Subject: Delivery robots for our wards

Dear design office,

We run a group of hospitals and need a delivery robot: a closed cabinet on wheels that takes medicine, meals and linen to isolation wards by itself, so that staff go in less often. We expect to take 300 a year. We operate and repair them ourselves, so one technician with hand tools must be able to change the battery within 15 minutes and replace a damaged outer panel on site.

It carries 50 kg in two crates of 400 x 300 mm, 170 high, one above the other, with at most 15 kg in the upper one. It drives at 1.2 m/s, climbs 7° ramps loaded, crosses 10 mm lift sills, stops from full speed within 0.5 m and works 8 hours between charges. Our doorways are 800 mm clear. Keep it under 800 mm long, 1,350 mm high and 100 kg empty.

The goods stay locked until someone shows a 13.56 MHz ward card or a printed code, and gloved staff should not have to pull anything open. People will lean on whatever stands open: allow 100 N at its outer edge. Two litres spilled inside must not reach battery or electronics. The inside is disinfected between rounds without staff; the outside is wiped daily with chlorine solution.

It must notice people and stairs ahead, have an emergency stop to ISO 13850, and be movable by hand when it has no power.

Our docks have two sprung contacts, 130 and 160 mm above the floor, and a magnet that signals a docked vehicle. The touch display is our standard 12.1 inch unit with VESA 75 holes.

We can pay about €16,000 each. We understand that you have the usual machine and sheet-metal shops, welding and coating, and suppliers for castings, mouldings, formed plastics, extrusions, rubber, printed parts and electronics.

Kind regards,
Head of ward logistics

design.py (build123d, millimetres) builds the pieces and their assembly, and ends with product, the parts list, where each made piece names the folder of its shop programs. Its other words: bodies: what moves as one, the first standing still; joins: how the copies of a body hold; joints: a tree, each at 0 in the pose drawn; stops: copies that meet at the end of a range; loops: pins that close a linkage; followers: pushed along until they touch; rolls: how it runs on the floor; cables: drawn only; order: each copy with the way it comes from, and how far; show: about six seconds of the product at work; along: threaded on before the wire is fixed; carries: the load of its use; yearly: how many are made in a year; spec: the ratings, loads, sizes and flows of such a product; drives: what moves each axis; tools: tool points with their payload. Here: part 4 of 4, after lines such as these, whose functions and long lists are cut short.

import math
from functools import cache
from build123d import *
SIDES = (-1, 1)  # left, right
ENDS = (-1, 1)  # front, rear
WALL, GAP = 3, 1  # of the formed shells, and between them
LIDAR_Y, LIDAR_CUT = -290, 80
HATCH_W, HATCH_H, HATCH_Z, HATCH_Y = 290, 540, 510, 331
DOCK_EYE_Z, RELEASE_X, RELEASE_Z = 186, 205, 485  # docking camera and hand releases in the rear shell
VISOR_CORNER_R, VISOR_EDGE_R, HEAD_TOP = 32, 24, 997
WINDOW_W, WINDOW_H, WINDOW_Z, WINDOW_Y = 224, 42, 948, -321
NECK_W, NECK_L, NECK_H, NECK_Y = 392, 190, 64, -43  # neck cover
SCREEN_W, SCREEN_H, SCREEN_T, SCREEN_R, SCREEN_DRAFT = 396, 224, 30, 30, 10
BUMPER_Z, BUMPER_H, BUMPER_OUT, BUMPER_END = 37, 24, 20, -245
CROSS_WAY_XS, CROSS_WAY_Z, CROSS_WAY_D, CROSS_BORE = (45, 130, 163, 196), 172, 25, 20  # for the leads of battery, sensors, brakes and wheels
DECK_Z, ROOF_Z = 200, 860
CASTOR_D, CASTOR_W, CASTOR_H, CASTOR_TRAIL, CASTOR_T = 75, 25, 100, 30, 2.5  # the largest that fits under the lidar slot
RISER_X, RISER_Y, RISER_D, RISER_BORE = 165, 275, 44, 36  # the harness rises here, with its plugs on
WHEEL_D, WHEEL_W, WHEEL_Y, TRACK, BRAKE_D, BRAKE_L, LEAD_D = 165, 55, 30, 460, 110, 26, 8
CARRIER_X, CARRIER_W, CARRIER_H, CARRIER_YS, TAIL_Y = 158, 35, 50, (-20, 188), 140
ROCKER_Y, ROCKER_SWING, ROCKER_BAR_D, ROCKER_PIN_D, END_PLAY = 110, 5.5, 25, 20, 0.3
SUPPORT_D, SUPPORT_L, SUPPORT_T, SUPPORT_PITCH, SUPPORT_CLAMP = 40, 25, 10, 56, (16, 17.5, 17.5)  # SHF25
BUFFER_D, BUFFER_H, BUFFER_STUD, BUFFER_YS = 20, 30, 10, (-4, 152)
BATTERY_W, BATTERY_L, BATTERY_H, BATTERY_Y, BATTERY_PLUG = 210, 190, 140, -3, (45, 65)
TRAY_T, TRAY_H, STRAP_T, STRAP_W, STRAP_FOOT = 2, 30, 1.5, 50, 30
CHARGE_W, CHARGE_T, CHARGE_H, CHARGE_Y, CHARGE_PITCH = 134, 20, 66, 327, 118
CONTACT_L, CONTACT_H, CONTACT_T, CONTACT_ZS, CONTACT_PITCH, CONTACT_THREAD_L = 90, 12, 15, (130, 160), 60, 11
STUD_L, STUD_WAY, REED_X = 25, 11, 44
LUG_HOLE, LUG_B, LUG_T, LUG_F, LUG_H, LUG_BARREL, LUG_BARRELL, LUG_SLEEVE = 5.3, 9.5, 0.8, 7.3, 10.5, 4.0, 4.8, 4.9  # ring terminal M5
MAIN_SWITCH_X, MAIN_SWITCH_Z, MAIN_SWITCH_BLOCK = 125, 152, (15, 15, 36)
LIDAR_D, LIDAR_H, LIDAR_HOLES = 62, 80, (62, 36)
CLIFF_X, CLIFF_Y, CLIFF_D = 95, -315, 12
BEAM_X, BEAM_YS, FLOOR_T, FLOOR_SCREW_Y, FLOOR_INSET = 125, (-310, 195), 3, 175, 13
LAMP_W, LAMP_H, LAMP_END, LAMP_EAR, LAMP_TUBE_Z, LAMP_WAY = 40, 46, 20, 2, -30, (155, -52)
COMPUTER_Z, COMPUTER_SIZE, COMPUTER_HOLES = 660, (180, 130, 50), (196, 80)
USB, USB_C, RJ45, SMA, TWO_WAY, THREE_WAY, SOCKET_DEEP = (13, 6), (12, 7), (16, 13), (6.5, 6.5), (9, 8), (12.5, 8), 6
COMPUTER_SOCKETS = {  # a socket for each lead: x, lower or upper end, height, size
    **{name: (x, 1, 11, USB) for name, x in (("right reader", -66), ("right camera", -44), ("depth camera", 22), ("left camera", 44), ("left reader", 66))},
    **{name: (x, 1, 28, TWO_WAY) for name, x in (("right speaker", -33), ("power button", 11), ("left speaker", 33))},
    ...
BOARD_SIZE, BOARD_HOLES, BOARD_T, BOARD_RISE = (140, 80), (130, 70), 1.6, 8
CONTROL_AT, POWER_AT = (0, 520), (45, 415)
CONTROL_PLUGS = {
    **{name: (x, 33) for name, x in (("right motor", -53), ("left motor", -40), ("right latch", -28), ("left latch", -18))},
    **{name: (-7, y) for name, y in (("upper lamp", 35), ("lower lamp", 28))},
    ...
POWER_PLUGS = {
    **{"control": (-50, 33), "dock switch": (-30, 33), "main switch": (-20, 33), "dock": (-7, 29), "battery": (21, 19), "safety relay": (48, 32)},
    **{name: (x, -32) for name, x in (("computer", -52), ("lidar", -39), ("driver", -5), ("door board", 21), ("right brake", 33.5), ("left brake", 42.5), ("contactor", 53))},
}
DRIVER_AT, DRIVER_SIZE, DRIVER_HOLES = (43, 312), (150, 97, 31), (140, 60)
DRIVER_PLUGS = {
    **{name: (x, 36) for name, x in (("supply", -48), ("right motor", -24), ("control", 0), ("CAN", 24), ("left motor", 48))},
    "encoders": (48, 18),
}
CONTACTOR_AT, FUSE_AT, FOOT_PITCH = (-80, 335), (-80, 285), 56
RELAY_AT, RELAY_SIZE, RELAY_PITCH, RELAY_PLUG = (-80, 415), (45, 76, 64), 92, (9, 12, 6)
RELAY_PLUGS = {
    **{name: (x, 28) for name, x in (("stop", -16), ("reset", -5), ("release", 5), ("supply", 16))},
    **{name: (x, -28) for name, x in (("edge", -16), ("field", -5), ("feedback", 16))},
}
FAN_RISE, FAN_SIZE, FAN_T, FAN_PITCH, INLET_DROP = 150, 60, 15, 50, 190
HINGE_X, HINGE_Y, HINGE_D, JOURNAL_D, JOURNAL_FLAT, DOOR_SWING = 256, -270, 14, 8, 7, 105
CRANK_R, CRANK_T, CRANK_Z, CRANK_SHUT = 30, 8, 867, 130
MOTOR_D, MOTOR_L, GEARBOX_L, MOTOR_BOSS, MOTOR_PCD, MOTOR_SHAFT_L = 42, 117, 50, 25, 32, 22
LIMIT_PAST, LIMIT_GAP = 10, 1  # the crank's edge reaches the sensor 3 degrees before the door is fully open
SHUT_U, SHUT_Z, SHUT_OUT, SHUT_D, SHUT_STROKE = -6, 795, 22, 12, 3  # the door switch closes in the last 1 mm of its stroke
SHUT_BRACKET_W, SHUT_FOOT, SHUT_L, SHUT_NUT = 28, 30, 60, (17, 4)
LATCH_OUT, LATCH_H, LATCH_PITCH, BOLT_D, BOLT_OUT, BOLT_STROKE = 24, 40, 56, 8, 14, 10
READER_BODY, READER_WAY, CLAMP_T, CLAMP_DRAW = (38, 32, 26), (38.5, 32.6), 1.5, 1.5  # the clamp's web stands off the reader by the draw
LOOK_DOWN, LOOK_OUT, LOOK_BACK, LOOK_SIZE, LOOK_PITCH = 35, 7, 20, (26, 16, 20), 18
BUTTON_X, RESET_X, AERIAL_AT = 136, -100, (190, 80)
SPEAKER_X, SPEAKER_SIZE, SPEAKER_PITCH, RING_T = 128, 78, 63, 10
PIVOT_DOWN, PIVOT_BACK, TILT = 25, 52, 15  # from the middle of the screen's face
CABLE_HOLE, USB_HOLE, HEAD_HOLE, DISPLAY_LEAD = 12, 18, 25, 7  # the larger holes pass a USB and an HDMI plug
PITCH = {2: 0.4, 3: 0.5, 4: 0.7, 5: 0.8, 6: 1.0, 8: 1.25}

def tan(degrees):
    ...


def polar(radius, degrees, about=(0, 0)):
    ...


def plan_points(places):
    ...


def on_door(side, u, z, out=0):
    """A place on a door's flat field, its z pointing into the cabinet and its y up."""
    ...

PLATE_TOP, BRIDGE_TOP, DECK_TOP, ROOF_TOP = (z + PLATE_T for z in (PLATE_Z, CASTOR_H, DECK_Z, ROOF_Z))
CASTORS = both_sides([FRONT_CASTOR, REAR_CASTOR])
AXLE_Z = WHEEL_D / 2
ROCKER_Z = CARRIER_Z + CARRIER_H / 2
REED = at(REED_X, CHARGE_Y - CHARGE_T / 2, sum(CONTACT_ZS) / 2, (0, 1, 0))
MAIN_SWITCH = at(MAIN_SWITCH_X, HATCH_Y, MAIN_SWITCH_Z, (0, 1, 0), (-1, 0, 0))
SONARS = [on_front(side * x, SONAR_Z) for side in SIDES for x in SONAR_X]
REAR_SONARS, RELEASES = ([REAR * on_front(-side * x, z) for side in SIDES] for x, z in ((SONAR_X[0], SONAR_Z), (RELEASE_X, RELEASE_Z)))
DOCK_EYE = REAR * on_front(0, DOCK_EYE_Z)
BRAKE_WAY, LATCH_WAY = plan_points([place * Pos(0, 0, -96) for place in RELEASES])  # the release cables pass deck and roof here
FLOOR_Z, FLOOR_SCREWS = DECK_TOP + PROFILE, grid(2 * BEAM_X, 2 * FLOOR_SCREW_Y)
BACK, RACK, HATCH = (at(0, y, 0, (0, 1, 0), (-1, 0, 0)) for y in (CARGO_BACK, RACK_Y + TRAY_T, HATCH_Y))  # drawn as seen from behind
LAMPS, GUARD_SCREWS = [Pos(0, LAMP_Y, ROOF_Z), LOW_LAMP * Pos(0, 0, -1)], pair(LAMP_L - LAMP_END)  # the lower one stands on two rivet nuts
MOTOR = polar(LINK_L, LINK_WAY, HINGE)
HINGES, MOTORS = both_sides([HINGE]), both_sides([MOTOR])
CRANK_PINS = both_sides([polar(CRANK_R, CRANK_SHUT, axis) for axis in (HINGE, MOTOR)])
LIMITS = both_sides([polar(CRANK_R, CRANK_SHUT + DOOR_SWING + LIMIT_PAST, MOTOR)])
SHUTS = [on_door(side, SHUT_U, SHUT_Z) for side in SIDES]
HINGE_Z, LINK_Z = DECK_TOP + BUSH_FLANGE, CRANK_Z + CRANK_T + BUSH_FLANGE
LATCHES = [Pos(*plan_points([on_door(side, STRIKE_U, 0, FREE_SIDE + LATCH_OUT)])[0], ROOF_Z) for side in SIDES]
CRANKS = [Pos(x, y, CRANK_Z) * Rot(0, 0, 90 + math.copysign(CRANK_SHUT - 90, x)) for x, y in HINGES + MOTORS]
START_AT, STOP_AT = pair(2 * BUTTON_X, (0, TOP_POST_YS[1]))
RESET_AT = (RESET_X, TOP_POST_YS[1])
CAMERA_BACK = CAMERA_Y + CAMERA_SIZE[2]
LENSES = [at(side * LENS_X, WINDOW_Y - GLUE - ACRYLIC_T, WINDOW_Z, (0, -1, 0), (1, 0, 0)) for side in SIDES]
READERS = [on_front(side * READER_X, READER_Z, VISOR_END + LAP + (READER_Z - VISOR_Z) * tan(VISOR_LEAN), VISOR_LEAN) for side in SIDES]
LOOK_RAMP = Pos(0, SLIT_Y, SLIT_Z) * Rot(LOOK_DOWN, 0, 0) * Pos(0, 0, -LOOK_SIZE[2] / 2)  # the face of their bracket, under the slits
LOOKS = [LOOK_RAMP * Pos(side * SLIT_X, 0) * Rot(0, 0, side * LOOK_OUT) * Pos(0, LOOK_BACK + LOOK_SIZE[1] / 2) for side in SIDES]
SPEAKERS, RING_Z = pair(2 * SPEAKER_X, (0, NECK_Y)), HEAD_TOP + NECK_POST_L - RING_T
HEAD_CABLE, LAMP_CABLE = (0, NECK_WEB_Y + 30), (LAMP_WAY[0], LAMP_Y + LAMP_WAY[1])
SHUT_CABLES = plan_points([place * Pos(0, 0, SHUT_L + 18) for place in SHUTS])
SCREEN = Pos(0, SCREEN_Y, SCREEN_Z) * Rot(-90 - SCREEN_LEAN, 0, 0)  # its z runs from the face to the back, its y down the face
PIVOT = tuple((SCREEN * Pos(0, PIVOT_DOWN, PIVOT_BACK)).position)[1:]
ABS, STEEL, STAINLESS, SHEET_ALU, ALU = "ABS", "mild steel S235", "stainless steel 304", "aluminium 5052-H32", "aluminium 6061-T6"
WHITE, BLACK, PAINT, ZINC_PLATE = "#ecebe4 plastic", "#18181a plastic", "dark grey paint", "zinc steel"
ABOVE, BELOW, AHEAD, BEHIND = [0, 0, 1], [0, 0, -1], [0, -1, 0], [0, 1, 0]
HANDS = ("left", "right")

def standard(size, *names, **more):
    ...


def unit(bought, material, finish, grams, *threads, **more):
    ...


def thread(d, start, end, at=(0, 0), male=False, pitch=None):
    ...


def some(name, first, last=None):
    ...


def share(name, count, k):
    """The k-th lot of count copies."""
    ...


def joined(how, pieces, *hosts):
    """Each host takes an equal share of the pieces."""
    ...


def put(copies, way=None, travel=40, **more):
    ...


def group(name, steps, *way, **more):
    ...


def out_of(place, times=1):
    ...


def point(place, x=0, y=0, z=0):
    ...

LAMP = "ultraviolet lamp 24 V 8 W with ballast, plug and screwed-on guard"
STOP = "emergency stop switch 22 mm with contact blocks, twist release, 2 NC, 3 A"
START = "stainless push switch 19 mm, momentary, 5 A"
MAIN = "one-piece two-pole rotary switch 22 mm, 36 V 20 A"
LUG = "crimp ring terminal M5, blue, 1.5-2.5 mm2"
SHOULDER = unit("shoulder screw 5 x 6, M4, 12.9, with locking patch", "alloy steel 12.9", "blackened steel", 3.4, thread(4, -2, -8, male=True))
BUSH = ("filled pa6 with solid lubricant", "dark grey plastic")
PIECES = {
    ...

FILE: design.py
    "Aerial": unit("self-adhesive Wi-Fi aerial 100 x 20", "polyimide", "black plastic", 4),
    "Lamp fitting": unit(LAMP, "aluminium", "aluminium", 210, *[thread(4, -LAMP_H, 8 - LAMP_H, p) for p in GUARD_SCREWS]),
    "Lamp guard": unit(LAMP, "aluminium", "aluminium", 50),
    "Lamp tube": unit(LAMP, "glass", "#b9a8f0 clear", 25),
    "Stop button": unit(STOP, "pa6", "yellow plastic", 14, thread(22, -0.5, -13, male=True, pitch=1.5)),
    "Stop button head": unit(STOP, "pa6", "red plastic", 14),
    "Stop button nut": unit(STOP, "pa6", "grey plastic", 4, thread(22, 0, 6, pitch=1.5)),
    "Stop button contacts": unit(STOP, "pa6", "grey plastic", 28),
    "Power button": unit(START, STAINLESS, "stainless steel", 25, thread(19, 0, -14, male=True, pitch=1)),
    "Power button nut": unit(START, "nickel brass", "nickel", 4, thread(19, 0, 3, pitch=1)),
    "Main switch": unit(MAIN, "pa6", "red plastic", 45, thread(22, 0, -14, male=True, pitch=1.5)),
    "Main switch nut": unit(MAIN, "pa6", "black plastic", 3, thread(22, 0, 4, pitch=1.5)),
    **{f"{hand} door seal": unit("self-adhesive hollow silicone seal 6 x 5, wall 0.5", "silicone rubber", "black rubber", 18) for hand in ("Left", "Right")},  # drawn solid
    "Rocker bush": unit("flanged plain bush 20 x 23 x 16.5, flange 30, plastic", *BUSH, 3.1),
    "Axle support": unit("flanged shaft support SHF25", "aluminium", "aluminium", 75, {"male": False, "d": 5, "pitch": PITCH[5], "from": [-1, *SUPPORT_CLAMP[1:]], "to": [-SUPPORT_CLAMP[0], *SUPPORT_CLAMP[1:]]}),
    "Rocker washer": unit("large or penny washer M8, 30 x 1.5, zinc steel", "mild steel", ZINC_PLATE, 7.7),
    "Rubber buffer": unit("rubber stop buffer 20 x 30, stud M6 x 10", "rubber", "black rubber", 18, thread(6, 0, -BUFFER_STUD, male=True)),
    "Hinge bush": unit("flanged plain bush 8 x 10 x 5.5, flange 15, plastic", *BUSH, 0.4),
    "Link bush": unit("flanged plain bush 5 x 7 x 5, flange 11, plastic", *BUSH, 0.2),
    "Crank pin": SHOULDER,
    "Disc spring": unit("disc spring DIN 2093 A, 12.5 x 6.2 x 0.7, 660 N", "spring steel 51CrV4", "blackened steel", 0.5),
    "Slot nut": unit("T-slot nut for profile 30, slot 8, M5, with sprung ball, steel", "mild steel", ZINC_PLATE, 8.5, thread(5, 1.2, -5.6)),
    "Rivet nut": unit("steel rivet nut M4 for a 6 mm hole, grip to 3.5", ZINC_PLATE, ZINC_PLATE, 1.4, thread(4, -5.5, -10)),
    "Cover standoff": unit("brass spacer bolt M4 x 30", "brass", "brass", 11, thread(4, 0, -8, male=True), thread(4, 30, 22)),
    "Terminal stud": unit("brass spacer bolt M5 x 25", "brass", "brass", 11, thread(5, 0, -8, male=True), thread(5, STUD_L, STUD_L - 10)),
    "Ring terminal": unit(LUG, "copper, tinned", "tin", 0.76),
    "Terminal sleeve": unit(LUG, "pvc", "blue plastic", 0.09),
    "Beam bush": unit("push-in cable bush for a 25 mm hole", "pa6", "black plastic", 1.5),
    "Wheel lead grommet": unit("slit rubber grommet for a 25 mm hole, cable 8 mm, 3 mm panel", "rubber", "black rubber", 4),
    "Harness bush": unit("push-in cable bush for a 44 mm hole", "pa6", "black plastic", 5),
    "Lead grommet": unit("slit rubber grommet for a 25 mm hole, cable 7 mm, 3 mm panel", "rubber", "black rubber", 4),
    **{name: unit("push-in cable bush for a 12 mm hole", "pa6", "black plastic", 0.5) for name in ("Roof grommet", "Cable bush")},
    # In frame and mechanisms, set screws and all screws without a lock nut take medium thread-locker
    **standard("ISO4762 M3x6", "Board screw", "Floor sensor screw"),
    **standard("ISO4762 M3x8", "Reader screw"),
    **standard("ISO4762 M4x6", "Tray screw", "Camera screw", "Latch screw", "Bracket screw", "Sensor bracket screw"),
    **standard("ISO4762 M4x8", "Foot screw", "Computer screw", "Driver screw"),
    **standard("ISO4762 M4x10", "Tilt stop screw", "Switchgear screw"),
    **standard("ISO4762 M4x20", "Block screw"),
    **standard("ISO4762 M4x70", "Charge block screw"),
    **standard("ISO4762 M5x8", "Door stop screw", "Terminal screw"),
    **standard("ISO4762 M5x30", "Contact screw", "Clamp screw"),
    **standard("ISO4762 M6x20", "Pivot screw", "Arm screw"),
    **standard("ISO4762 M6x25", "Axle screw", "Support screw"),
    **standard("ISO4762 M8x16", "Front castor screw"),
    **standard("ISO7380 M4x6", "Strap screw", "Roof screw"),
    **standard("ISO7380 M4x8", "Guard screw", "Rail screw"),
    **standard("ISO7380 M4x10", "Cover screw", "Motor screw", finish="blackened steel"),
    **standard("ISO7380 M4x12", "Hatch screw", "Display screw", "Lamp screw"),
    **standard("ISO7380 M4x25", "Fan screw"),
    **standard("ISO7380 M5x8", "Liner screw"),
    **standard("ISO7380 M5x10", "Neck screw", "Deck screw"),
    **standard("ISO7380 M5x30", "Side screw"),
    **standard("ISO10642 M4x40", "Floor screw"),
    **standard("ISO7380 M8x16", "Rocker screw"),
    **standard("ISO7380 M8x20", "Upright screw", "Castor screw"),
    **standard("ISO4026 M4x8", "Set screw"),
    **standard("TAPPING 2.9x9.5", "Speaker screw"),
    **standard("TAPPING 4.8x19", "Door screw", "Post screw"),
    **standard("TAPPING 4.8x38", "Corner screw"),
    **standard("ISO4035 M5", "Door stop nut"),
    **standard("ISO10511 M4", "Fan nut", "Tilt stop nut"),
    **standard("ISO7040 M6", "Pivot nut", "Support nut", "Buffer nut"),
    **standard("ISO7040 M8", "Castor nut"),
    **standard("ISO7089 M5", "Door stop washer"),
    **standard("NYLON M6", "Friction washer"),
    **standard("CLINCH M4", "Tray nut", "Floor nut"),
    **standard("CLINCH M5", "Clinch nut"),
    **standard("STANDOFF M3x10", "Tray standoff"),
}

BODIES = {"frame": ["Bottom plate-1"]}
JOINTS, STOPS, LOOPS, DRIVES, FOLLOWERS = [], [], [], [], []
SPARS = ["Left side frame-1", "Right side frame-1"]
JOINS = [
    *joined("weld", ["Front bridge-1", "Rear bridge-1", *SPARS, "Battery tray-1"], "Bottom plate-1"),  # MIG stitch welds, in a jig
    *[[spar, other, "weld"] for spar in SPARS for other in ("Front bridge-1", "Rear bridge-1", *some("Cross beam", 1, 2))],
    *joined("clamp", ["Rocker axle-1"] * 2, *some("Axle support", 1, 2)),
    *joined("weld", some("Ledge", 1, 2), *some("Liner side", 1, 2)),  # spot welds
    *joined("weld", some("Gooseneck", 1, 4), *some("Hinge shaft", 1, 2)),  # TIG, in a jig
    *joined("weld", some("Stop arm", 1, 2), *some("Hinge shaft", 1, 2)),
    *joined("glue", some("Fixing block", 1, 8), *some("Skirt", 1, 2)),
    *joined("glue", some("Fixing block", 9, 12), "Left side shell-1", "Right side shell-1"),
    *joined("glue", some("Fixing block", 13, 16), "Left jamb-1", "Right jamb-1", "Brow-1", "Brow-1"),
    *joined("glue", some("Corner block", 1, 8), "Left jamb-1", "Rear shell-1", "Right jamb-1", "Rear shell-1"),
    *joined("glue", some("Side boss", 1, 8), "Left side shell-1", "Right side shell-1"),
    *[join for part in ("lining", "skin") for join in joined("glue", some("Door rib", 1, 6), f"Left door {part}-1", f"Right door {part}-1")],
    *joined("glue", [f"{hand} door {part}-1" for hand in ("Left", "Right") for part in ("lining", "seal")], "Left door skin-1", "Right door skin-1"),
    *joined("glue", [*some("Band post", 1, 2), "Camera window-1"], "Head band-1"),
    *joined("glue", some("Aerial", 1, 2), "Top cover-1"),
    *joined("glue", some("Neck post", 1, 2) + some("Speaker ring", 1, 2), "Neck cover-1"),
    ["Bezel-1", "Screen housing-1", "glue"],  # double-sided tape, which is cut to change the display
    ["Code reader lens-1", "Code reader-1", "glue"],  # as sold
    ["Bumper-1", "Bumper rail-1", "glue"],
    ["Battery pad-1", "Battery strap-1", "glue"],
    # The plain bushes are sold oversize for H7 bores, and the clinch nuts bite into their sheet; drawn at the size of the hole
    *joined("press", some("Rocker bush", 1, 4), *some("Wheel carrier", 1, 2)),
    *joined("press", some("Hinge bush", 1, 4), "Deck-1", "Roof-1"),
    *joined("press", some("Link bush", 1, 4), *some("Link", 1, 2)),
    *joined("press", some("Floor nut", 1, 4), "Deck-1"),
    *joined("press", some("Clinch nut", 1, 8), *[host for spar in SPARS for host in ("Cross beam-1", spar, spar, "Cross beam-2")]),
    *joined("press", some("Clinch nut", 9, 12), "Neck-1"),
    *joined("press", some("Tray nut", 1, 14) + some("Tray standoff", 1, 8), "Electronics tray-1"),
    *joined("press", some("Ultrasonic sleeve", 1, 6), "Left jamb-1", "Right jamb-1", "Rear shell-1"),  # rubber ribs spring out behind the wall
    *joined("press", some("Roof grommet", 1, 4), "Roof-1"),  # two barbs snap in under the plate
    *joined("press", some("Harness bush", 1, 4), "Deck-1", "Roof-1"),
    *joined("press", some("Beam bush", 1, 5) + some("Wheel lead grommet", 1, 2), "Cross beam-2"),
    *joined("press", some("Cable bush", 1, 2) + some("Lead grommet", 1, 2), "Deck-1", "Liner back-1", "Neck cover-1", "Screen bracket-1"),
    *joined("crimp", some("Rivet nut", 1, 6), "Rear shell-1"),  # drawn without the bulge behind the wall
    *joined("crimp", some("Rivet nut", 7, 8), "Liner back-1"),
    *joined("rests", ["Shelf-1"] * 2, *some("Ledge", 1, 2)),
    ["Spill tray-1", "Cargo floor-1", "rests"],
]

for k, (side, hand) in enumerate(zip(SIDES, HANDS)):
    n, carrier, wheel, door, crank, link, latch, plunger = k + 1, *(f"{hand} {word}" for word in ("carrier", "wheel", "door", "crank", "link", "latch", "plunger"))
    BODIES |= {
        carrier: [
            *(f"{name}-{n}" for name in ("Wheel carrier", "Axle cap", "Hub motor stator", "Hub motor brake", "Castor arm")), f"Castor plate-{2 * k + 2}", *share("Rocker bush", 2, k),
            *(copy for name in ("Axle screw", "Arm screw", "Castor screw") for copy in share(name, 4, k)), *share("Castor nut", 4, k + 2),
        ],
        wheel: [f"Hub motor rotor-{n}", f"Tyre-{n}"],
        door: [*(f"{hand.title()} door {part}-1" for part in ("skin", "lining", "seal")), *share("Door rib", 3, k), *share("Door screw", 6, k), *share("Gooseneck", 2, k), *(f"{name}-{n}" for name in ("Strike", "Hinge shaft", "Stop arm", "Crank", "Set screw", "Crank pin"))],
        crank: [f"Door motor shaft-{n}", *(f"{name}-{n + 2}" for name in ("Crank", "Set screw", "Crank pin"))],
        link: [f"Link-{n}", *share("Link bush", 2, k)],
        latch: [f"Latch bolt-{n}"],
        plunger: [f"Door switch plunger-{n}"],
    }
    swing = {"type": "hinge", "on": "frame", "axis": [0, 0, side], "range": [0, DOOR_SWING], "after": {latch: BOLT_STROKE}}
    JOINTS += [
        {"name": f"{hand} suspension", "type": "hinge", "on": "frame", "moves": carrier, "at": [side * CARRIER_X, ROCKER_Y, ROCKER_Z], "axis": [1, 0, 0], "range": [-ROCKER_SWING, ROCKER_SWING]},
        {"name": wheel, "type": "hinge", "on": carrier, "moves": wheel, "at": [side * TRACK / 2, WHEEL_Y, AXLE_Z], "axis": [1, 0, 0]},
        {"name": latch, "type": "slide", "on": "frame", "moves": latch, "at": point(LATCHES[k], z=-LATCH_H), "axis": ABOVE, "range": [0, BOLT_STROKE]},
        {"name": crank, "moves": crank, "at": [*MOTORS[k], CRANK_Z], **swing},
        {"name": door, "moves": door, "at": [*HINGES[k], CRANK_Z], **swing},
        {"name": link, "type": "hinge", "on": crank, "moves": link, "at": [*CRANK_PINS[2 * k + 1], LINK_Z], "axis": ABOVE},
        {"name": plunger, "type": "slide", "on": "frame", "moves": plunger, "at": point(SHUTS[k], z=SHUT_OUT), "axis": out_of(SHUTS[k], -1), "range": [0, SHUT_STROKE]},
    ]
    LOOPS.append({"between": [link, door], "at": [*CRANK_PINS[2 * k], LINK_Z], "axis": ABOVE})
    FOLLOWERS.append({"joint": plunger, "between": [f"Door switch plunger-{n}", f"{hand.title()} door lining-1"], "toward": 1})
    STOPS += [
        {"joint": f"{hand} suspension", "at": ROCKER_SWING, "between": [f"Wheel carrier-{n}", f"Rubber buffer-{2 * k + 1}"]},
        {"joint": f"{hand} suspension", "at": -ROCKER_SWING, "between": [f"Wheel carrier-{n}", f"Rubber buffer-{2 * k + 2}"]},
        {"joint": door, "at": DOOR_SWING, "between": [f"Stop arm-{n}", f"Door stop screw-{n}"]},
    ]
    DRIVES += [
        {"joint": wheel, "by": [f"Hub motor stator-{n}", f"Hub motor rotor-{n}"], "rated": 10, "peak": 20, "speed": 1200, "brake": True},
        # The door board lets the motor have 1.4 A: 2.2 N m, or 9 N at the door's edge. A hand can turn it back.
        {"joint": crank, "by": [f"Door motor-{n}", f"Door motor shaft-{n}"], "rated": 2.2, "peak": 2.2, "speed": 300},
        # The motor draws the door against its seal while the bolt moves, so the bolt is free of load.
        {"joint": latch, "by": [f"Latch solenoid-{n}", f"Latch bolt-{n}"], "rated": 5, "peak": 5, "speed": 100},
    ]

for n, ((x, y), host) in enumerate(zip(CASTORS, ("frame", "left carrier", "frame", "right carrier")), 1):
    BODIES |= {f"castor {n}": [f"Castor fork-{n}"], f"castor wheel {n}": [f"Castor wheel-{n}"]}
    JOINTS += [
        {"name": f"castor {n}", "type": "hinge", "on": host, "moves": f"castor {n}", "at": [x, y, CASTOR_H], "axis": ABOVE},
        {"name": f"castor wheel {n}", "type": "hinge", "on": f"castor {n}", "moves": f"castor wheel {n}", "at": [x, y + CASTOR_TRAIL, CASTOR_D / 2], "axis": [1, 0, 0]},
    ]

for name, place in zip(("brake release", "door release"), RELEASES):  # they lift the brakes, and the bolts, without power
    BODIES[name] = [f"{name.capitalize()} knob-1"]
    JOINTS.append({"name": name, "type": "slide", "on": "frame", "moves": name, "at": point(place), "axis": out_of(place), "range": [0, BOLT_STROKE + 2]})

BODIES["screen"] = ["Screen housing-1", "Bezel-1", "Display-1", "Screen bracket-1", "Lead grommet-2", *some("Display screw", 1, 4), *some("Tilt stop screw", 1, 2), *some("Tilt stop nut", 1, 2)]

JOINTS += [
    {"name": "screen tilt", "type": "hinge", "on": "frame", "moves": "screen", "at": [0, *PIVOT], "axis": [1, 0, 0], "range": [-TILT, TILT], "holds_by": ["Friction washer-1", "Screen bracket-1"]},
]
STOPS += [{"joint": "screen tilt", "at": end * TILT, "between": ["Tilt stop screw-1", "Neck-1"]} for end in ENDS]


def base_order():
    steps = [put("Bottom plate-1"), put(["Rear bridge-1", "Battery tray-1"], ABOVE, 80)]
    for k, name in enumerate(HANDS):
        steps += group(f"{name} side frame", [put(SPARS[k]), put(some("Clinch nut", 4 * k + 2, 4 * k + 3), BELOW)], ABOVE, 80)
    steps += [put("Front bridge-1", ABOVE, 180)]
    for k, way in enumerate((AHEAD, BEHIND)):
        steps += group(f"cross beam {k + 1}", [put(f"Cross beam-{k + 1}"), put([f"Clinch nut-{n + 3 * k}" for n in (1, 5)], BELOW)], way)
    steps += [put(some("Beam bush", 1, 5) + some("Wheel lead grommet", 1, 2), BEHIND)]
    for k, side in enumerate(SIDES):
        steps += [put(f"Axle support-{k + 1}", (side, 0, 0)), put(share("Support screw", 2, k), (side, 0, 0)), put(share("Support nut", 2, k), (-side, 0, 0), 20)]
    steps += [put("Rocker axle-1", (1, 0, 0), 330), put(some("Clamp screw", 1, 2), BELOW, 90), put(some("Buffer nut", 1, 2), ABOVE), put(some("Rubber buffer", 1, 4), ABOVE)]
    for k, side in enumerate(SIDES):
        left, right = share("Rocker bush", 2, k)
        steps += group(f"{HANDS[k]} rocker", [put(f"Wheel carrier-{k + 1}"), put(left, (-1, 0, 0)), put(right, (1, 0, 0))], path=[[40 * side, 0, 0], [0, -60, 0], [120 * side, 0, 0]])
        steps += [put(f"{name}-{k + 1}", (side, 0, 0)) for name in ("Rocker washer", "Rocker screw")]
    steps += [put(some("Castor arm", 1, 2), path=[[0, 0, 20], [0, 220, 0]]), put(some("Arm screw", 1, 8), ABOVE)]
    steps += [put([f"Castor {part}-{n}" for part in ("plate", "fork", "wheel")], BELOW, 100) for n in (1, 2, 3, 4)]
    for k, side in enumerate(SIDES):  # the nuts come in beside the forks
        steps += [put([nut for castor in range(4) for nut in share("Castor nut", 2, 2 * castor + k)], path=[[0, 0, -10], [12 * side, 0, 0], [0, 0, -100]])]
    steps += [put(some("Front castor screw", 1, 8) + some("Castor screw", 1, 8), ABOVE)]
    steps += [put([f"{name}-{k + 1}" for name in ("Hub motor stator", "Hub motor brake", "Hub motor rotor", "Tyre")], (side, 0, 0), 140) for k, side in enumerate(SIDES)]
    steps += [put(some("Axle cap", 1, 2), BELOW, 60), put(some("Axle screw", 1, 8), BELOW, 60)]
    steps += [put(some("Cliff sensor", 1, 2), ABOVE), put(some("Cover standoff", 1, 4), ABOVE)]
    for k in (1, 2):
        steps += [{"group": f"contact {k}", "steps": [put(f"Charge contact-{k}"), put(f"Terminal stud-{k}", AHEAD)]}]
    steps += group("charge unit", [
        put("Charge block-1"), put("@contact 1", BEHIND), put("@contact 2", BEHIND), put([*some("Contact screw", 1, 4), "Dock switch-1"], AHEAD),
        *[put([f"Ring terminal-{k}", f"Terminal sleeve-{k}"], AHEAD) for k in (1, 2)], put(some("Terminal screw", 1, 2), AHEAD),
    ], ABOVE)
    steps += [put(some("Charge block screw", 1, 2), ABOVE, 90)]
    for k, way in enumerate((AHEAD, BEHIND)):
        steps += group(f"skirt {k + 1}", [put(f"Skirt-{k + 1}"), put(share("Fixing block", 4, k), [-v for v in way], 140)], way, 150)
    steps += [put(some("Block screw", 1, 8), BELOW, 90)]
    steps += group("bumper", [put("Bumper rail-1"), put("Bumper-1", AHEAD, 130)], AHEAD, 130)
    steps += [put(some("Rail screw", 1, 4), BELOW), put("Base cover-1", AHEAD, 260)]
    return steps + [put(["Lidar-1", "Lidar hood-1"], ABOVE), put(some("Foot screw", 1, 4) + some("Cover screw", 1, 4), ABOVE, 90)]


def lamp_order(k, screw):
    """All of it comes from the cargo side."""
    way = out_of(LAMPS[k], -1)
    return [put([f"Lamp fitting-{k + 1}", f"Lamp tube-{k + 1}"], way), put(some(screw, 1, 2), way, 60), put(f"Lamp guard-{k + 1}", way), put(share("Guard screw", 2, k), way)]


def cabinet_order():
    nuts = [some("Slot nut", 1, 18)[level::3] for level in range(3)] + [some("Slot nut", 19, 26)[level::2] for level in range(2)]
    steps = group("cabinet frame", [
        put("Deck-1"), put(some("Floor nut", 1, 4), BELOW), put([*some("Harness bush", 1, 2), "Cable bush-1"], ABOVE),
        put(some("Hinge bush", 1, 2) + some("Door stop washer", 1, 2) + some("Upright", 1, 4), ABOVE), put(some("Door stop screw", 1, 2), ABOVE),
        put(some("Upright screw", 1, 4) + some("Door stop nut", 1, 2), BELOW), *[put(level, ABOVE, 660) for level in nuts],
    ], ABOVE, 60)
    steps += [put(some("Deck screw", 1, 8), ABOVE)]
    for k, side in enumerate(SIDES):
        low, high = share("Gooseneck", 2, k)
        steps += group(f"{HANDS[k]} hinge", [put(f"Hinge shaft-{k + 1}"), put(low, BELOW, 230), put(high, ABOVE, 230), put(f"Stop arm-{k + 1}", BELOW)], ABOVE, 30)
        steps += group(f"{HANDS[k]} liner", [put(f"Liner side-{k + 1}"), put(f"Ledge-{k + 1}", (-side, 0, 0))], path=[[-11 * side, 0, 0], [0, 560, 0]])
    steps += [put(share("Liner screw", 6, k), (-side, 0, 0)) for k, side in enumerate(SIDES)] + [put(some("Floor beam", 1, 2), ABOVE)]
    switches = []
    for k, place in enumerate(SHUTS):
        outer, inner = share("Door switch nut", 2, k)
        switches += [put([f"Door switch-{k + 1}", f"Door switch plunger-{k + 1}", inner], out_of(place)), put(outer, out_of(place, -1))]
    steps += group("roof", [
        put("Roof-1"), put(some("Hinge bush", 3, 4) + some("Door sensor", 1, 2) + some("Switch bracket", 1, 2), BELOW), put(some("Roof grommet", 1, 4), ABOVE),
        *[put([f"{name}-{n}" for name in names], BELOW) for n in (1, 2) for names in (("Door motor", "Door motor shaft"), ("Latch solenoid", "Latch bolt"))],
        put(some("Latch screw", 1, 4) + some("Bracket screw", 1, 4), BELOW), *switches,
        *lamp_order(0, "Roof screw"), put(some("Motor screw", 1, 8) + some("Top post", 1, 5), ABOVE), put(some("Post screw", 3, 7), BELOW),
        *group("neck", [put("Neck-1"), put(some("Clinch nut", 9, 12), ABOVE)], ABOVE), put(some("Neck screw", 1, 4), BELOW),
        *group("depth camera", [put("Camera bracket-1"), put("Depth camera-1", AHEAD), put(some("Camera screw", 1, 2), BEHIND)], ABOVE), put(some("Camera screw", 3, 4), ABOVE, 110),
        *group("floor sensors", [put("Sensor bracket-1"), put(some("Floor sensor", 1, 2), out_of(LOOK_RAMP)), put(some("Floor sensor screw", 1, 4), out_of(LOOK_RAMP, -1))], path=[[0, 0, 5], [0, -60, 0]]),
        put(some("Sensor bracket screw", 1, 2), ABOVE, 110),
    ], ABOVE, 70)
    steps += [put(some("Upright screw", 5, 8) + some("Crank", 1, 4), ABOVE)] + [put(f"Set screw-{n}", out_of(crank * Rot(0, -90, 0)), 20) for n, crank in enumerate(CRANKS, 1)]
    for k in (0, 1):
        steps += group(f"{HANDS[k]} link", [put(f"Link-{k + 1}"), put(share("Link bush", 2, k), BELOW)], ABOVE)
    return steps + [put(some("Crank pin", 1, 4), ABOVE)]


def shell_order():
    steps = []
    for k, side in enumerate(SIDES):
        sonars = [put([f"Ultrasonic sleeve-{j + 1}", f"Ultrasonic head-{j + 1}"], out_of(SONARS[j])) for j in (2 * k, 2 * k + 1)]
        steps += group(f"{HANDS[k]} jamb", [put(f"{HANDS[k].title()} jamb-1"), put([*share("Corner block", 2, 2 * k), f"Fixing block-{13 + k}"], BEHIND, 130)], (side, 0, 0), 290)
        steps += [put(share("Corner screw", 2, 2 * k), BEHIND, 50), *sonars]
    lifted = [[0, 0, 225], [0, -600, 0]]  # the battery goes in, and is changed, through the doorway
    steps += [put(some("Block screw", 13, 14), ABOVE), put("Battery-1", path=lifted)]
    steps += [*group("strap", [put("Battery strap-1"), put("Battery pad-1", BELOW)], path=lifted), put(some("Strap screw", 1, 4), ABOVE)]
    lifted = [[0, 0, 89], [0, -600, 0]]
    steps += [put("Cargo floor-1", path=lifted), put(some("Floor screw", 1, 4), ABOVE, 80), put("Spill tray-1", path=[[0, 0, 64], [0, -600, 0]])]
    band = [put("Head band-1"), put(some("Band post", 1, 2), BELOW, 120), put("Camera window-1", AHEAD), put(some("Round camera", 1, 2), AHEAD), put(some("Round camera nut", 1, 2), BEHIND)]
    for k, reader in enumerate((["Card reader-1"], ["Code reader-1", "Code reader lens-1"])):
        band += [put(reader, out_of(READERS[k])), put(f"Reader clamp-{k + 1}", out_of(READERS[k], -1), 30), put(share("Reader screw", 2, k), out_of(READERS[k], -1), 10)]
    steps += group("head band", band, ABOVE, 130) + group("brow", [put("Brow-1"), put(some("Fixing block", 15, 16), BEHIND, 130)], AHEAD, 150)
    steps += [put(some("Post screw", 1, 2) + some("Block screw", 15, 16), BELOW, 70)]
    for k, side in enumerate(SIDES):
        name, screws = f"{HANDS[k].title()} door", share("Door screw", 6, k)
        path = [out_of(on_door(side, 0, 0), 22), [-50 * side, 0, 0], [0, 700, 0]]  # the back is still open
        steps += group(f"{HANDS[k]} door leaf", [put(f"{name} lining-1"), put(share("Door rib", 3, k), AHEAD), put(f"{name} skin-1", AHEAD), put(f"{name} seal-1", BEHIND, 60)], AHEAD, 60)
        steps += [put(screws[:4], path=path), put(f"Strike-{k + 1}", BELOW), put(screws[4:], path=path)]
    steps += [put("Shelf-1", path=[[0, 0, 25], [0, 550, 0]])]
    steps += group("liner back", [put("Liner back-1"), put(["Cable bush-2", *some("Rivet nut", 7, 8)], AHEAD), *lamp_order(1, "Lamp screw")], BEHIND, 200)
    steps += [put(some("Liner screw", 13, 18), BEHIND), put(some("Harness bush", 3, 4), ABOVE)]
    steps += group("tray", [put("Electronics tray-1"), put(some("Tray nut", 1, 14) + some("Tray standoff", 1, 8), AHEAD)], BEHIND, 150)
    steps += [put(some("Tray screw", 1, 2), ABOVE), put(some("Tray screw", 3, 4), BELOW)]
    steps += [put([f"{name}-1" for name in ("Computer", "Motor driver", "Contactor", "Main fuse", "Safety relay", "Power board", "Door board")], BEHIND)]
    steps += [put(some("Computer screw", 1, 4) + some("Driver screw", 1, 4) + some("Switchgear screw", 1, 6) + some("Board screw", 1, 8), BEHIND, 80)]
    rear = [put("Rear shell-1"), put(share("Corner block", 2, 1) + share("Corner block", 2, 3), AHEAD), put([*some("Rivet nut", 1, 6), "Round camera-3"], BEHIND), put("Round camera nut-3", AHEAD)]
    rear += [put("Main switch-1", out_of(MAIN_SWITCH), 60), put("Main switch nut-1", out_of(MAIN_SWITCH, -1), 60)]
    for k, name in enumerate(("Brake release", "Door release")):
        rear += [put([f"{name}-1", f"{name} knob-1"], out_of(RELEASES[k]), 60), put(f"{name} nut-1", out_of(RELEASES[k], -1), 60)]
        rear += [put([f"Ultrasonic sleeve-{k + 5}", f"Ultrasonic head-{k + 5}"], out_of(REAR_SONARS[k]))]
    rear += [put("Brake release contacts-1", out_of(RELEASES[0], -1))]
    steps += group("rear shell", rear, BEHIND, 160) + [put(share("Corner screw", 2, lot), AHEAD, 50) for lot in (1, 3)]
    for k, side in enumerate(SIDES):
        steps += group(f"{HANDS[k]} side", [put(f"{HANDS[k].title()} side shell-1"), put(share("Side boss", 4, k) + share("Fixing block", 2, 4 + k), (-side, 0, 0))], (side, 0, 0), 60)
        steps += [put(share("Side screw", 4, k), (side, 0, 0), 50)]
    return steps + [put(some("Block screw", 9, 12), BELOW, 90)]


def top_order():
    steps = group("top", [
        put("Top cover-1"), put(some("Aerial", 1, 2), BELOW, 180),
        put(["Stop button-1", "Stop button head-1"], ABOVE, 60), put(some("Power button", 1, 2), ABOVE), put(["Stop button nut-1", *some("Power button nut", 1, 2)], BELOW, 60), put("Stop button contacts-1", BELOW, 60),
        *group("neck cover", [put("Neck cover-1"), put(some("Neck post", 1, 2) + some("Speaker ring", 1, 2), BELOW, 70), put(some("Speaker", 1, 2), BELOW, 70), put(some("Speaker screw", 1, 8), BELOW, 70)], ABOVE),
        put(some("Post screw", 8, 9), BELOW),
    ], ABOVE, 290)
    steps += [put(some("Post screw", 10, 14), ABOVE)]
    steps += group("screen", [
        put("Screen housing-1"), put("Display-1", out_of(SCREEN, -1)), put("Screen bracket-1", out_of(SCREEN)), put([*some("Display screw", 1, 4), "Lead grommet-2"], out_of(SCREEN), 60), put("Bezel-1", out_of(SCREEN, -1)),
    ], out_of(SCREEN, -1), 80)
    for k, side in enumerate(SIDES):
        outer, inner = share("Friction washer", 2, k)
        steps += [put(outer, BEHIND, 60), put(f"Disc spring-{k + 1}", (side, 0, 0)), put([f"Pivot screw-{k + 1}", f"Tilt stop screw-{k + 1}"], (side, 0, 0)), put(inner, (-side, 0, 0), 20), put([f"Pivot nut-{k + 1}", f"Tilt stop nut-{k + 1}"], (-side, 0, 0), 20)]
    hatch = [put("Hatch-1"), put("Fan-1", AHEAD), put(some("Fan screw", 1, 4), BEHIND), put(some("Fan nut", 1, 4), AHEAD)]  # last, when all leads are plugged in behind it
    return steps + [put("Lead grommet-1", ABOVE, 10), *group("hatch", hatch, BEHIND, 50), put(some("Hatch screw", 1, 6), BEHIND)]


def both(joint, value):
    return {f"{hand} {joint}": value for hand in HANDS}


def cable(d, *points, finish="black rubber", start="frame", bend=4):
    """A lead through points, with bends of up to so many diameters; its first straight lies on the body start."""
    path = [Vector(*p) for p in points]
    legs = [b - a for a, b in zip(path, path[1:])]
    wants = [0, *[bend * d * tan(a.get_angle(b) / 2) for a, b in zip(legs, legs[1:])], 0]
    fits = [min(1, (leg.length - 1) / (a + b + 0.01)) for leg, a, b in zip(legs, wants, wants[1:])]
    cuts = [want * min(fits[max(k - 1, 0):k + 1]) for k, want in enumerate(wants)]
    through = []
    for k, leg in enumerate(legs):
        way = leg.normalized()
        for p in (path[k] + way * cuts[k], path[k + 1] - way * cuts[k + 1]):
            through.append(["frame" if k else start, [round(v, 1) for v in p], [round(v, 3) for v in way]])
    return {"d": d, "finish": finish, "through": through}


def rack(centre, x, z, *outs):
    """Points before a unit on the electronics tray."""
    return [point(RACK * Pos(*centre), x, z, out) for out in outs]


def power_plug(name, out=45, dx=0, dz=0):
    return rack(POWER_AT, POWER_PLUGS[name][0] + dx, POWER_PLUGS[name][1] + dz, out, BOARD_RISE + BOARD_T)


def control_plug(name, out=40):
    return rack(CONTROL_AT, *CONTROL_PLUGS[name], out, BOARD_RISE + BOARD_T)


def driver_plug(name, out=75, dx=0):
    return rack(DRIVER_AT, DRIVER_PLUGS[name][0] + dx, DRIVER_PLUGS[name][1], out, DRIVER_SIZE[2] + 8)


def relay_plug(name, out):
    return rack(RELAY_AT, *RELAY_PLUGS[name], out, RELAY_SIZE[2] + RELAY_PLUG[2])


def socket(name, out):
    """Into one of the computer's sockets."""
    x, end, z, _ = COMPUTER_SOCKETS[name]
    return [point(RACK, x, COMPUTER_Z + end * (COMPUTER_SIZE[1] / 2 + reach), z) for reach in (out, -SOCKET_DEEP)]


def riser(side, lane, *heights):
    """Lane 0 is the middle of a harness bush; lanes 1 to 10 lie round it, from the outside by the rear."""
    x, y = polar(12.5 * (lane > 0), 36 * lane, (RISER_X, RISER_Y))
    return [(side * x, y, z) for z in heights]


def harness(d, points, side, lane, end, **more):
    """Along points, up or down a riser, and across to its end."""
    return cable(d, *points, *riser(side, lane, points[-1][2], end[0][2]), *end, **more)


def from_head(d, side, lane, name, out, *points):
    """From the head down a riser to the computer."""
    return harness(d, points, side, lane, socket(name, out))


def brake_rim(side, x, degrees, reach):
    return [(side * x, *polar(BRAKE_D / 2 + out, degrees, (WHEEL_Y, AXLE_Z))) for out in (0, reach)]


def through_beam(side, way, dx, dz, *ys):
    """Along one of the ways in the rear cross beam."""
    return [(side * (CROSS_WAY_XS[way] + dx), y, CROSS_WAY_Z + dz) for y in ys]


def from_nose(side, dx, dz):
    """Over the front bridge, under the front cross beam, and back beside a side frame."""
    return [(side * (CROSS_WAY_XS[1] + dx), y, BRIDGE_TOP + 16 + dz) for y in (-160 - 3 * dx, -90 - dz)] + through_beam(side, 1, dx, dz, -40 - dz, 190)


def pull_cable(place, way, dx, *points, **more):
    """A Bowden cable along points, through the bush at way, to a release knob."""
    return cable(4, *points, *[(way[0] + dx, way[1], z) for z in (points[-1][2], RELEASE_Z)], point(place, -dx, 0, -50), finish="grey rubber", bend=10, **more)


RED = "red rubber"
PACK_Y, PACK_Z = BATTERY_Y + BATTERY_PLUG[1] + 18, PLATE_TOP + TRAY_T + BATTERY_H + 12
LIDAR_BACK, LUG_Y, SWITCH_END = LIDAR_Y + LIDAR_D / 2, CHARGE_Y + CHARGE_T / 2 - STUD_L - LUG_BARREL / 2, -14 - MAIN_SWITCH_BLOCK[2]
LAMP_LEAD = [(LAMP_WAY[0], y, LAMP_TUBE_Z) for y in (-LAMP_W / 2 - 12, LAMP_WAY[1])]

# Supply rails and leads
# Drive 25.6 V, 50 A fuse, 46 A peak in 6 mm2: pack, contactor, motor driver, both hub motors (phases, Hall sensors and encoder in one lead each).
# Control 25.6 V (29.2 V on charge), 15 A fuse, in 1.5 mm2: pack, main switch, power board. The dock charges the pack with 8 A this way, through the
#     board's relay. The dock itself feeds that relay's coil, through the dock switch and the main switch's second pole: it wakes a flat pack,
#     the contacts go dead as the robot leaves, and the main switch turns all off on the dock too.
# Safe 25.6 V, 5 A fuse: power board, safety relay, power board. It feeds the contactor's coil and precharge, the driver's enable, both brakes
#     (0.8 A each, switched by the driver's brake output) and, on the door board, the bridges of the door motors (1.4 A), the latches and the lamps
#     (0.35 A each). The lamps lie in series with both door switches.
#     Either channel of the stop button or of the brake release cuts it, until the second power button resets the relay; a welded contactor bars the reset.
#     The bumper, a break or short in its lead, and the lidar's protective field cut it too, until they have been clear for 2 s.
#     The wheels' speed chooses that field: it is longest at full speed, and off at a creep and at rest, where the bumper guards and the doors work.
# Logic 25.6 V, 0.5 A fuse: the driver's logic, which passes both wheels' encoder signals on to the lidar.
# Sensors 25.6 V, 1 A fuse: door board; its inputs take door switches and door sensors, its RS485 bus sonars, cliff and floor sensors.
# 12 V, 5 A, from the power board's converter: lidar and computer, which passes it on to display and fan.
# 5 V, 2 A, from the computer's USB: four cameras and two readers. Speakers, aerials and the first power button also end at the computer.
CABLES = [
    # pack, fuses, main switch and dock
    harness(7, [*[(BATTERY_PLUG[0] + 5, y, PACK_Z) for y in (PACK_Y, 92)], *through_beam(1, 0, 5, 0, 122, 170), (125, 235, 168)], 1, 6, rack(FUSE_AT, -12, 0, 62, 24), finish=RED),
    harness(7, [*[(BATTERY_PLUG[0] - 5, y, PACK_Z) for y in (PACK_Y, 92)], *through_beam(1, 0, -5, 0, 122, 180), (110, 262, 176)], 1, 4, [*rack(FUSE_AT, 0, 28, 78), *driver_plug("supply", 78, 5)]),
    cable(7, *rack(FUSE_AT, 10, 6, 24, 92), *rack(CONTACTOR_AT, -11, 0, 92, 56), finish=RED),
    cable(7, *rack(CONTACTOR_AT, 11, 0, 56, 92), *driver_plug("supply", 92, -5), finish=RED),
    cable(4, *driver_plug("supply", 62)[::-1], *power_plug("battery", 62, dz=-2.5)),
    harness(4, [point(MAIN_SWITCH, -4, 4, z) for z in (SWITCH_END, -75)], 1, 8, rack(FUSE_AT, 10, -7, 45, 24), finish=RED),
    harness(4, [point(MAIN_SWITCH, 4, 4, z) for z in (SWITCH_END, -75)], -1, 6, power_plug("battery", 44, dz=2.5), finish=RED),
    harness(3, [point(MAIN_SWITCH, 0, -4, z) for z in (SWITCH_END, -85)], -1, 8, power_plug("main switch", 40)),
    *[harness(4, [(-LUG_F - LUG_H, LUG_Y, z), (-70, LUG_Y, z), (-115, 300, z / 2 + 85)], -1, lane, power_plug("dock", out, dz=dz), finish=finish) for z, lane, out, dz, finish in zip(CONTACT_ZS, (3, 4), (60, 54), (-2.5, 2.5), ("black rubber", RED))],
    harness(3, [point(REED, z=z) for z in (-10, -40)], -1, 5, power_plug("dock switch", 50)),
    # on the tray
    cable(5, *power_plug("computer", 70)[::-1], *rack(CONTROL_AT, -14, 0, 70), *socket("supply", 25)),
    cable(5, *power_plug("door board", 82)[::-1], *control_plug("supply", 82)),
    cable(4, *power_plug("control", 34)[::-1], *control_plug("control", 34)),
    cable(5, *power_plug("safety relay", 92)[::-1], *relay_plug("supply", 92)),
    cable(5, *power_plug("driver", 64)[::-1], *driver_plug("control", 64)),
    cable(4, *power_plug("contactor", 88)[::-1], *rack(CONTACTOR_AT, 12, 15, 88, 48)),
    cable(3, *rack(CONTACTOR_AT, -12, 15, 48, 86), *relay_plug("feedback", 86)),
    cable(4, *driver_plug("CAN", 76)[::-1], *rack(CONTROL_AT, 44, 20, 76), *socket("driver", 25)),
    cable(4, *control_plug("CAN", 50)[::-1], *rack(CONTROL_AT, 30, 40, 50), *socket("door board", 18)),
    cable(3, (0, HATCH_Y - FAN_T / 2, HATCH_Z + FAN_RISE - FAN_SIZE / 2), (0, HATCH_Y - FAN_T / 2, 575), *socket("fan", 20)),
    # bumper, lidar, docking camera and brake release
    harness(3, [(272, BUMPER_END, 40), *[(x, y, 40) for x, y in ((272, -228), (257, -205), (257, -124), (133.5, -124), (133.5, -90))], *through_beam(1, 1, 3.5, -3.5, -20, 190)], 1, 10, relay_plug("edge", 84)),
    harness(4, [(-8, LIDAR_BACK, 118), (-8, -200, 118), *from_nose(-1, -3.5, -3.5)], -1, 7, power_plug("lidar", 42)),
    harness(5, [(4, LIDAR_BACK, 118), (4, -200, 118), *from_nose(1, -3.5, -3.5)], 1, 7, socket("lidar", 22)),
    harness(3, [(16, LIDAR_BACK, 118), (16, -215, 118), *from_nose(1, 3.5, 3.5)], 1, 5, relay_plug("field", 92)),
    harness(4, [(-18, LIDAR_BACK, 118), (-18, -215, 118), *from_nose(-1, 3.5, -3.5), (-130, 270, 150)], -1, 2, driver_plug("encoders", 95)),
    harness(4, [point(DOCK_EYE, z=z) for z in (-24, -45)], 1, 3, socket("dock camera", 30)),
    cable(3, *[point(RELEASES[0], 0, y, -37) for y in (-28, -50)], *rack(RELAY_AT, 200, 50, 92), *rack(RELAY_AT, 40, 50, 96), *relay_plug("release", 96)),
    # head, screen and lamps
    harness(5, [(*STOP_AT, HEAD_TOP - 47), (*STOP_AT, 915)], 1, 5, [*rack(RELAY_AT, -55, 40, 90), *relay_plug("stop", 90)]),
    harness(3, [(*RESET_AT, HEAD_TOP - 34), (*RESET_AT, 940), (-60, 240, 940)], 1, 4, [*rack(RELAY_AT, -55, 55, 97), *relay_plug("reset", 97)]),
    cable(DISPLAY_LEAD, point(SCREEN, z=SCREEN_T - WALL - 16), point(SCREEN, z=60), (*HEAD_CABLE, 1095), (*HEAD_CABLE, 920), *riser(-1, 0, 920, 820), *socket("display", 95), start="screen"),
    harness(4, [*[point(LAMPS[0], *p) for p in LAMP_LEAD], (*LAMP_CABLE, 910), (LAMP_CABLE[0], 225, 910)], 1, 10, control_plug("upper lamp", 80)),
    cable(4, *[point(LAMPS[1], *p) for p in (*LAMP_LEAD, (*LAMP_WAY, 68), (100, 0, 82))], *control_plug("lower lamp", 58)),
    from_head(5, -1, 1, "depth camera", 75, (0, CAMERA_BACK, WINDOW_Z), (0, -240, WINDOW_Z), (-90, -160, 940), (-90, 60, 940), (-135, 130, 940), (-135, 210, 940)),
    from_head(3, -1, 5, "power button", 85, (*START_AT, HEAD_TOP - 34), (*START_AT, 948)),
]
for k, (side, hand) in enumerate(zip(SIDES, HANDS)):
    (latch_x, latch_y), (outer, inner), carrier, dx = plan_points(LATCHES)[k], SONARS[2 * k:2 * k + 2][::-1], f"{hand} carrier", 2.2 * side
    CABLES += [
        # the bends between a brake and the rear cross beam follow the rocker
        harness(LEAD_D, [*brake_rim(side, CROSS_WAY_XS[3], 90, CROSS_WAY_Z - AXLE_Z - BRAKE_D / 2), *through_beam(side, 3, 0, 0, 215)], side, 9, driver_plug(f"{hand} motor", 75 + 10 * k), start=carrier),
        harness(4, [*brake_rim(side, 188, 70, 42), *through_beam(side, 2, 0, 4, 112, 190), *[(-100, 200, 186)] * k], -1, 10 if k else 1, power_plug(f"{hand} brake", 28 + 23 * k), start=carrier),
        pull_cable(RELEASES[0], BRAKE_WAY, dx, *brake_rim(side, 181, 90, 29), *through_beam(side, 2, 0, -5, 105, 165), ((-175, 120)[k], BRAKE_WAY[1] - 35 * (1 - k), 150), start=carrier),
        pull_cable(RELEASES[1], LATCH_WAY, dx, *[(latch_x, latch_y - 2, z) for z in (ROOF_TOP + 2, 905)], (side * 95, latch_y + 10, 905), (side * 95, -215, 890), (200 + dx, -180, 890), (200 + dx, 120, 910)),
        cable(3, *[point(sonar, z=z) for sonar, zs in ((outer, (-19.5, -32)), (inner, (-32, -19.5))) for z in zs]),
        cable(4, point(inner, y=-4, z=-19.5), point(inner, y=-4, z=-45), (side * 203, -220, DECK_TOP + 3), (side * 203, 220, DECK_TOP + 3), (side * 203, 220, 400), (side * 135, 245, 472), *control_plug(f"{hand} sonars", 30)),
        cable(4, point(REAR_SONARS[k], z=-19.5), point(REAR_SONARS[k], z=-35), (side * 190, 300, 260), (side * 140, 305, 480), *control_plug(f"{hand} rear sonar", 58)),
        harness(3, [(side * CLIFF_X, CLIFF_Y, z) for z in (BRIDGE_TOP + 8, 127)] + from_nose(side, -3.5, 3.5), side, k, control_plug(f"{hand} cliff sensor", 48)),
        harness(3, [point(LOOKS[k], side * x, 0, LOOK_SIZE[2] / 2) for x in (LOOK_SIZE[0] / 2, 30)] + [(side * 90, y, 872) for y in (-290, 200)], side, 1 if k else 10, control_plug(f"{hand} floor sensor", 36)),
        cable(4, (side * MOTOR[0], MOTOR[1] + 14, ROOF_Z - MOTOR_L - 6), (side * MOTOR[0], MOTOR[1] + 14, 705), (side * 260, 120, 705), (side * 260, 245, 705), (side * 200, 270, 630), (side * 110, 280, 565), *control_plug(f"{hand} motor", 30 + 16 * (1 - k))),
        cable(3, (*LIMITS[k], CRANK_Z - LIMIT_GAP - 30), (*LIMITS[k], 695), (side * 260, 120, 695), (side * 260, 250, 695), (side * 200, 280, 620), (side * 110, 295, 570), *control_plug(f"{hand} sensor", 54 + 8 * k)),
        harness(3, [(latch_x, latch_y + 2, z) for z in (ROOF_TOP + 2, 880)] + [(side * 82, latch_y + 2, 880), (side * 82, 200, 880)], side, 6, control_plug(f"{hand} latch", 50 + 10 * k)),
        harness(4, [point(SHUTS[k], z=SHUT_L), (*SHUT_CABLES[k], SHUT_Z), (*SHUT_CABLES[k], 884), (side * 120, -100, 884), (side * 120, 220, 884)], side, 7, control_plug(f"{hand} switch", 44 + 28 * k)),
        from_head(4, side, 3, f"{hand} camera", 58, point(LENSES[k], z=-24), point(LENSES[k], z=-60), (side * 105, -160, 930), (side * 118, 150, 930), (side * 118, 200, 930)),
        from_head(4, side, 8, f"{hand} reader", 40, point(READERS[k], y=-READER_BODY[1] / 2, z=-16), point(READERS[k], y=-45, z=-16), (side * 145, -200, 897), (side * 145, 190, 897)),
        from_head(3, side, 2, f"{hand} speaker", 66, (side * (SPEAKER_X - 25), NECK_Y, RING_Z - 27), (side * 8, HEAD_CABLE[1], RING_Z - 27), (side * 8, HEAD_CABLE[1], 908), (side * 70, 200, 908)),
        from_head(2, side, 9, f"{hand} aerial", 25, (side * AERIAL_AT[0], AERIAL_AT[1] + 45, HEAD_TOP - WALL - 1.1), (side * AERIAL_AT[0], AERIAL_AT[1] + 45, 960)),
    ]


product = {
    "name": "Hospital delivery robot",
    "yearly": 300,
    "pieces": PIECES,
    "bodies": BODIES,
    "joins": JOINS,
    "joints": JOINTS,
    "stops": STOPS,
    "loops": LOOPS,
    "followers": FOLLOWERS,
    "drives": DRIVES,
    "tools": [{"on": "Cargo floor-1", "at": [0, -30, FLOOR_Z + FLOOR_T], "payload_kg": 50}],
    "carries": [{"on": ["Cargo floor-1"], "newtons": 345}, {"on": ["Shelf-1"], "newtons": 145}],
    "rolls": {"along": AHEAD, "wheels": [*[[f"{hand} wheel", f"Tyre-{n}"] for n, hand in enumerate(HANDS, 1)], *[[f"castor wheel {n}", f"Castor wheel-{n}"] for n in (1, 2, 3, 4)]]},
    "cables": CABLES,
    "order": base_order() + cabinet_order() + shell_order() + top_order(),
    "show": [
        {"move": {"roll": 500}, "seconds": 1.6},
        {"move": {"screen tilt": 12, **both("latch", BOLT_STROKE)}, "seconds": 0.5},
        {"move": both("crank", DOOR_SWING), "seconds": 2.2},
        {"move": both("crank", 0), "seconds": 2.2},
        {"move": {"screen tilt": 0, **both("latch", 0)}, "seconds": 0.4},
        {"move": {"roll": 0}, "seconds": 1.4},
    ],
    "spec": {"grams": 81000, "volts": 25.6, "watts": 95, "run_hours": 8, "mates": [["Screen bracket-1", "VESA 75"]], "loads": [{"joint": f"{hand} door", "newtons": 100} for hand in HANDS]},
}
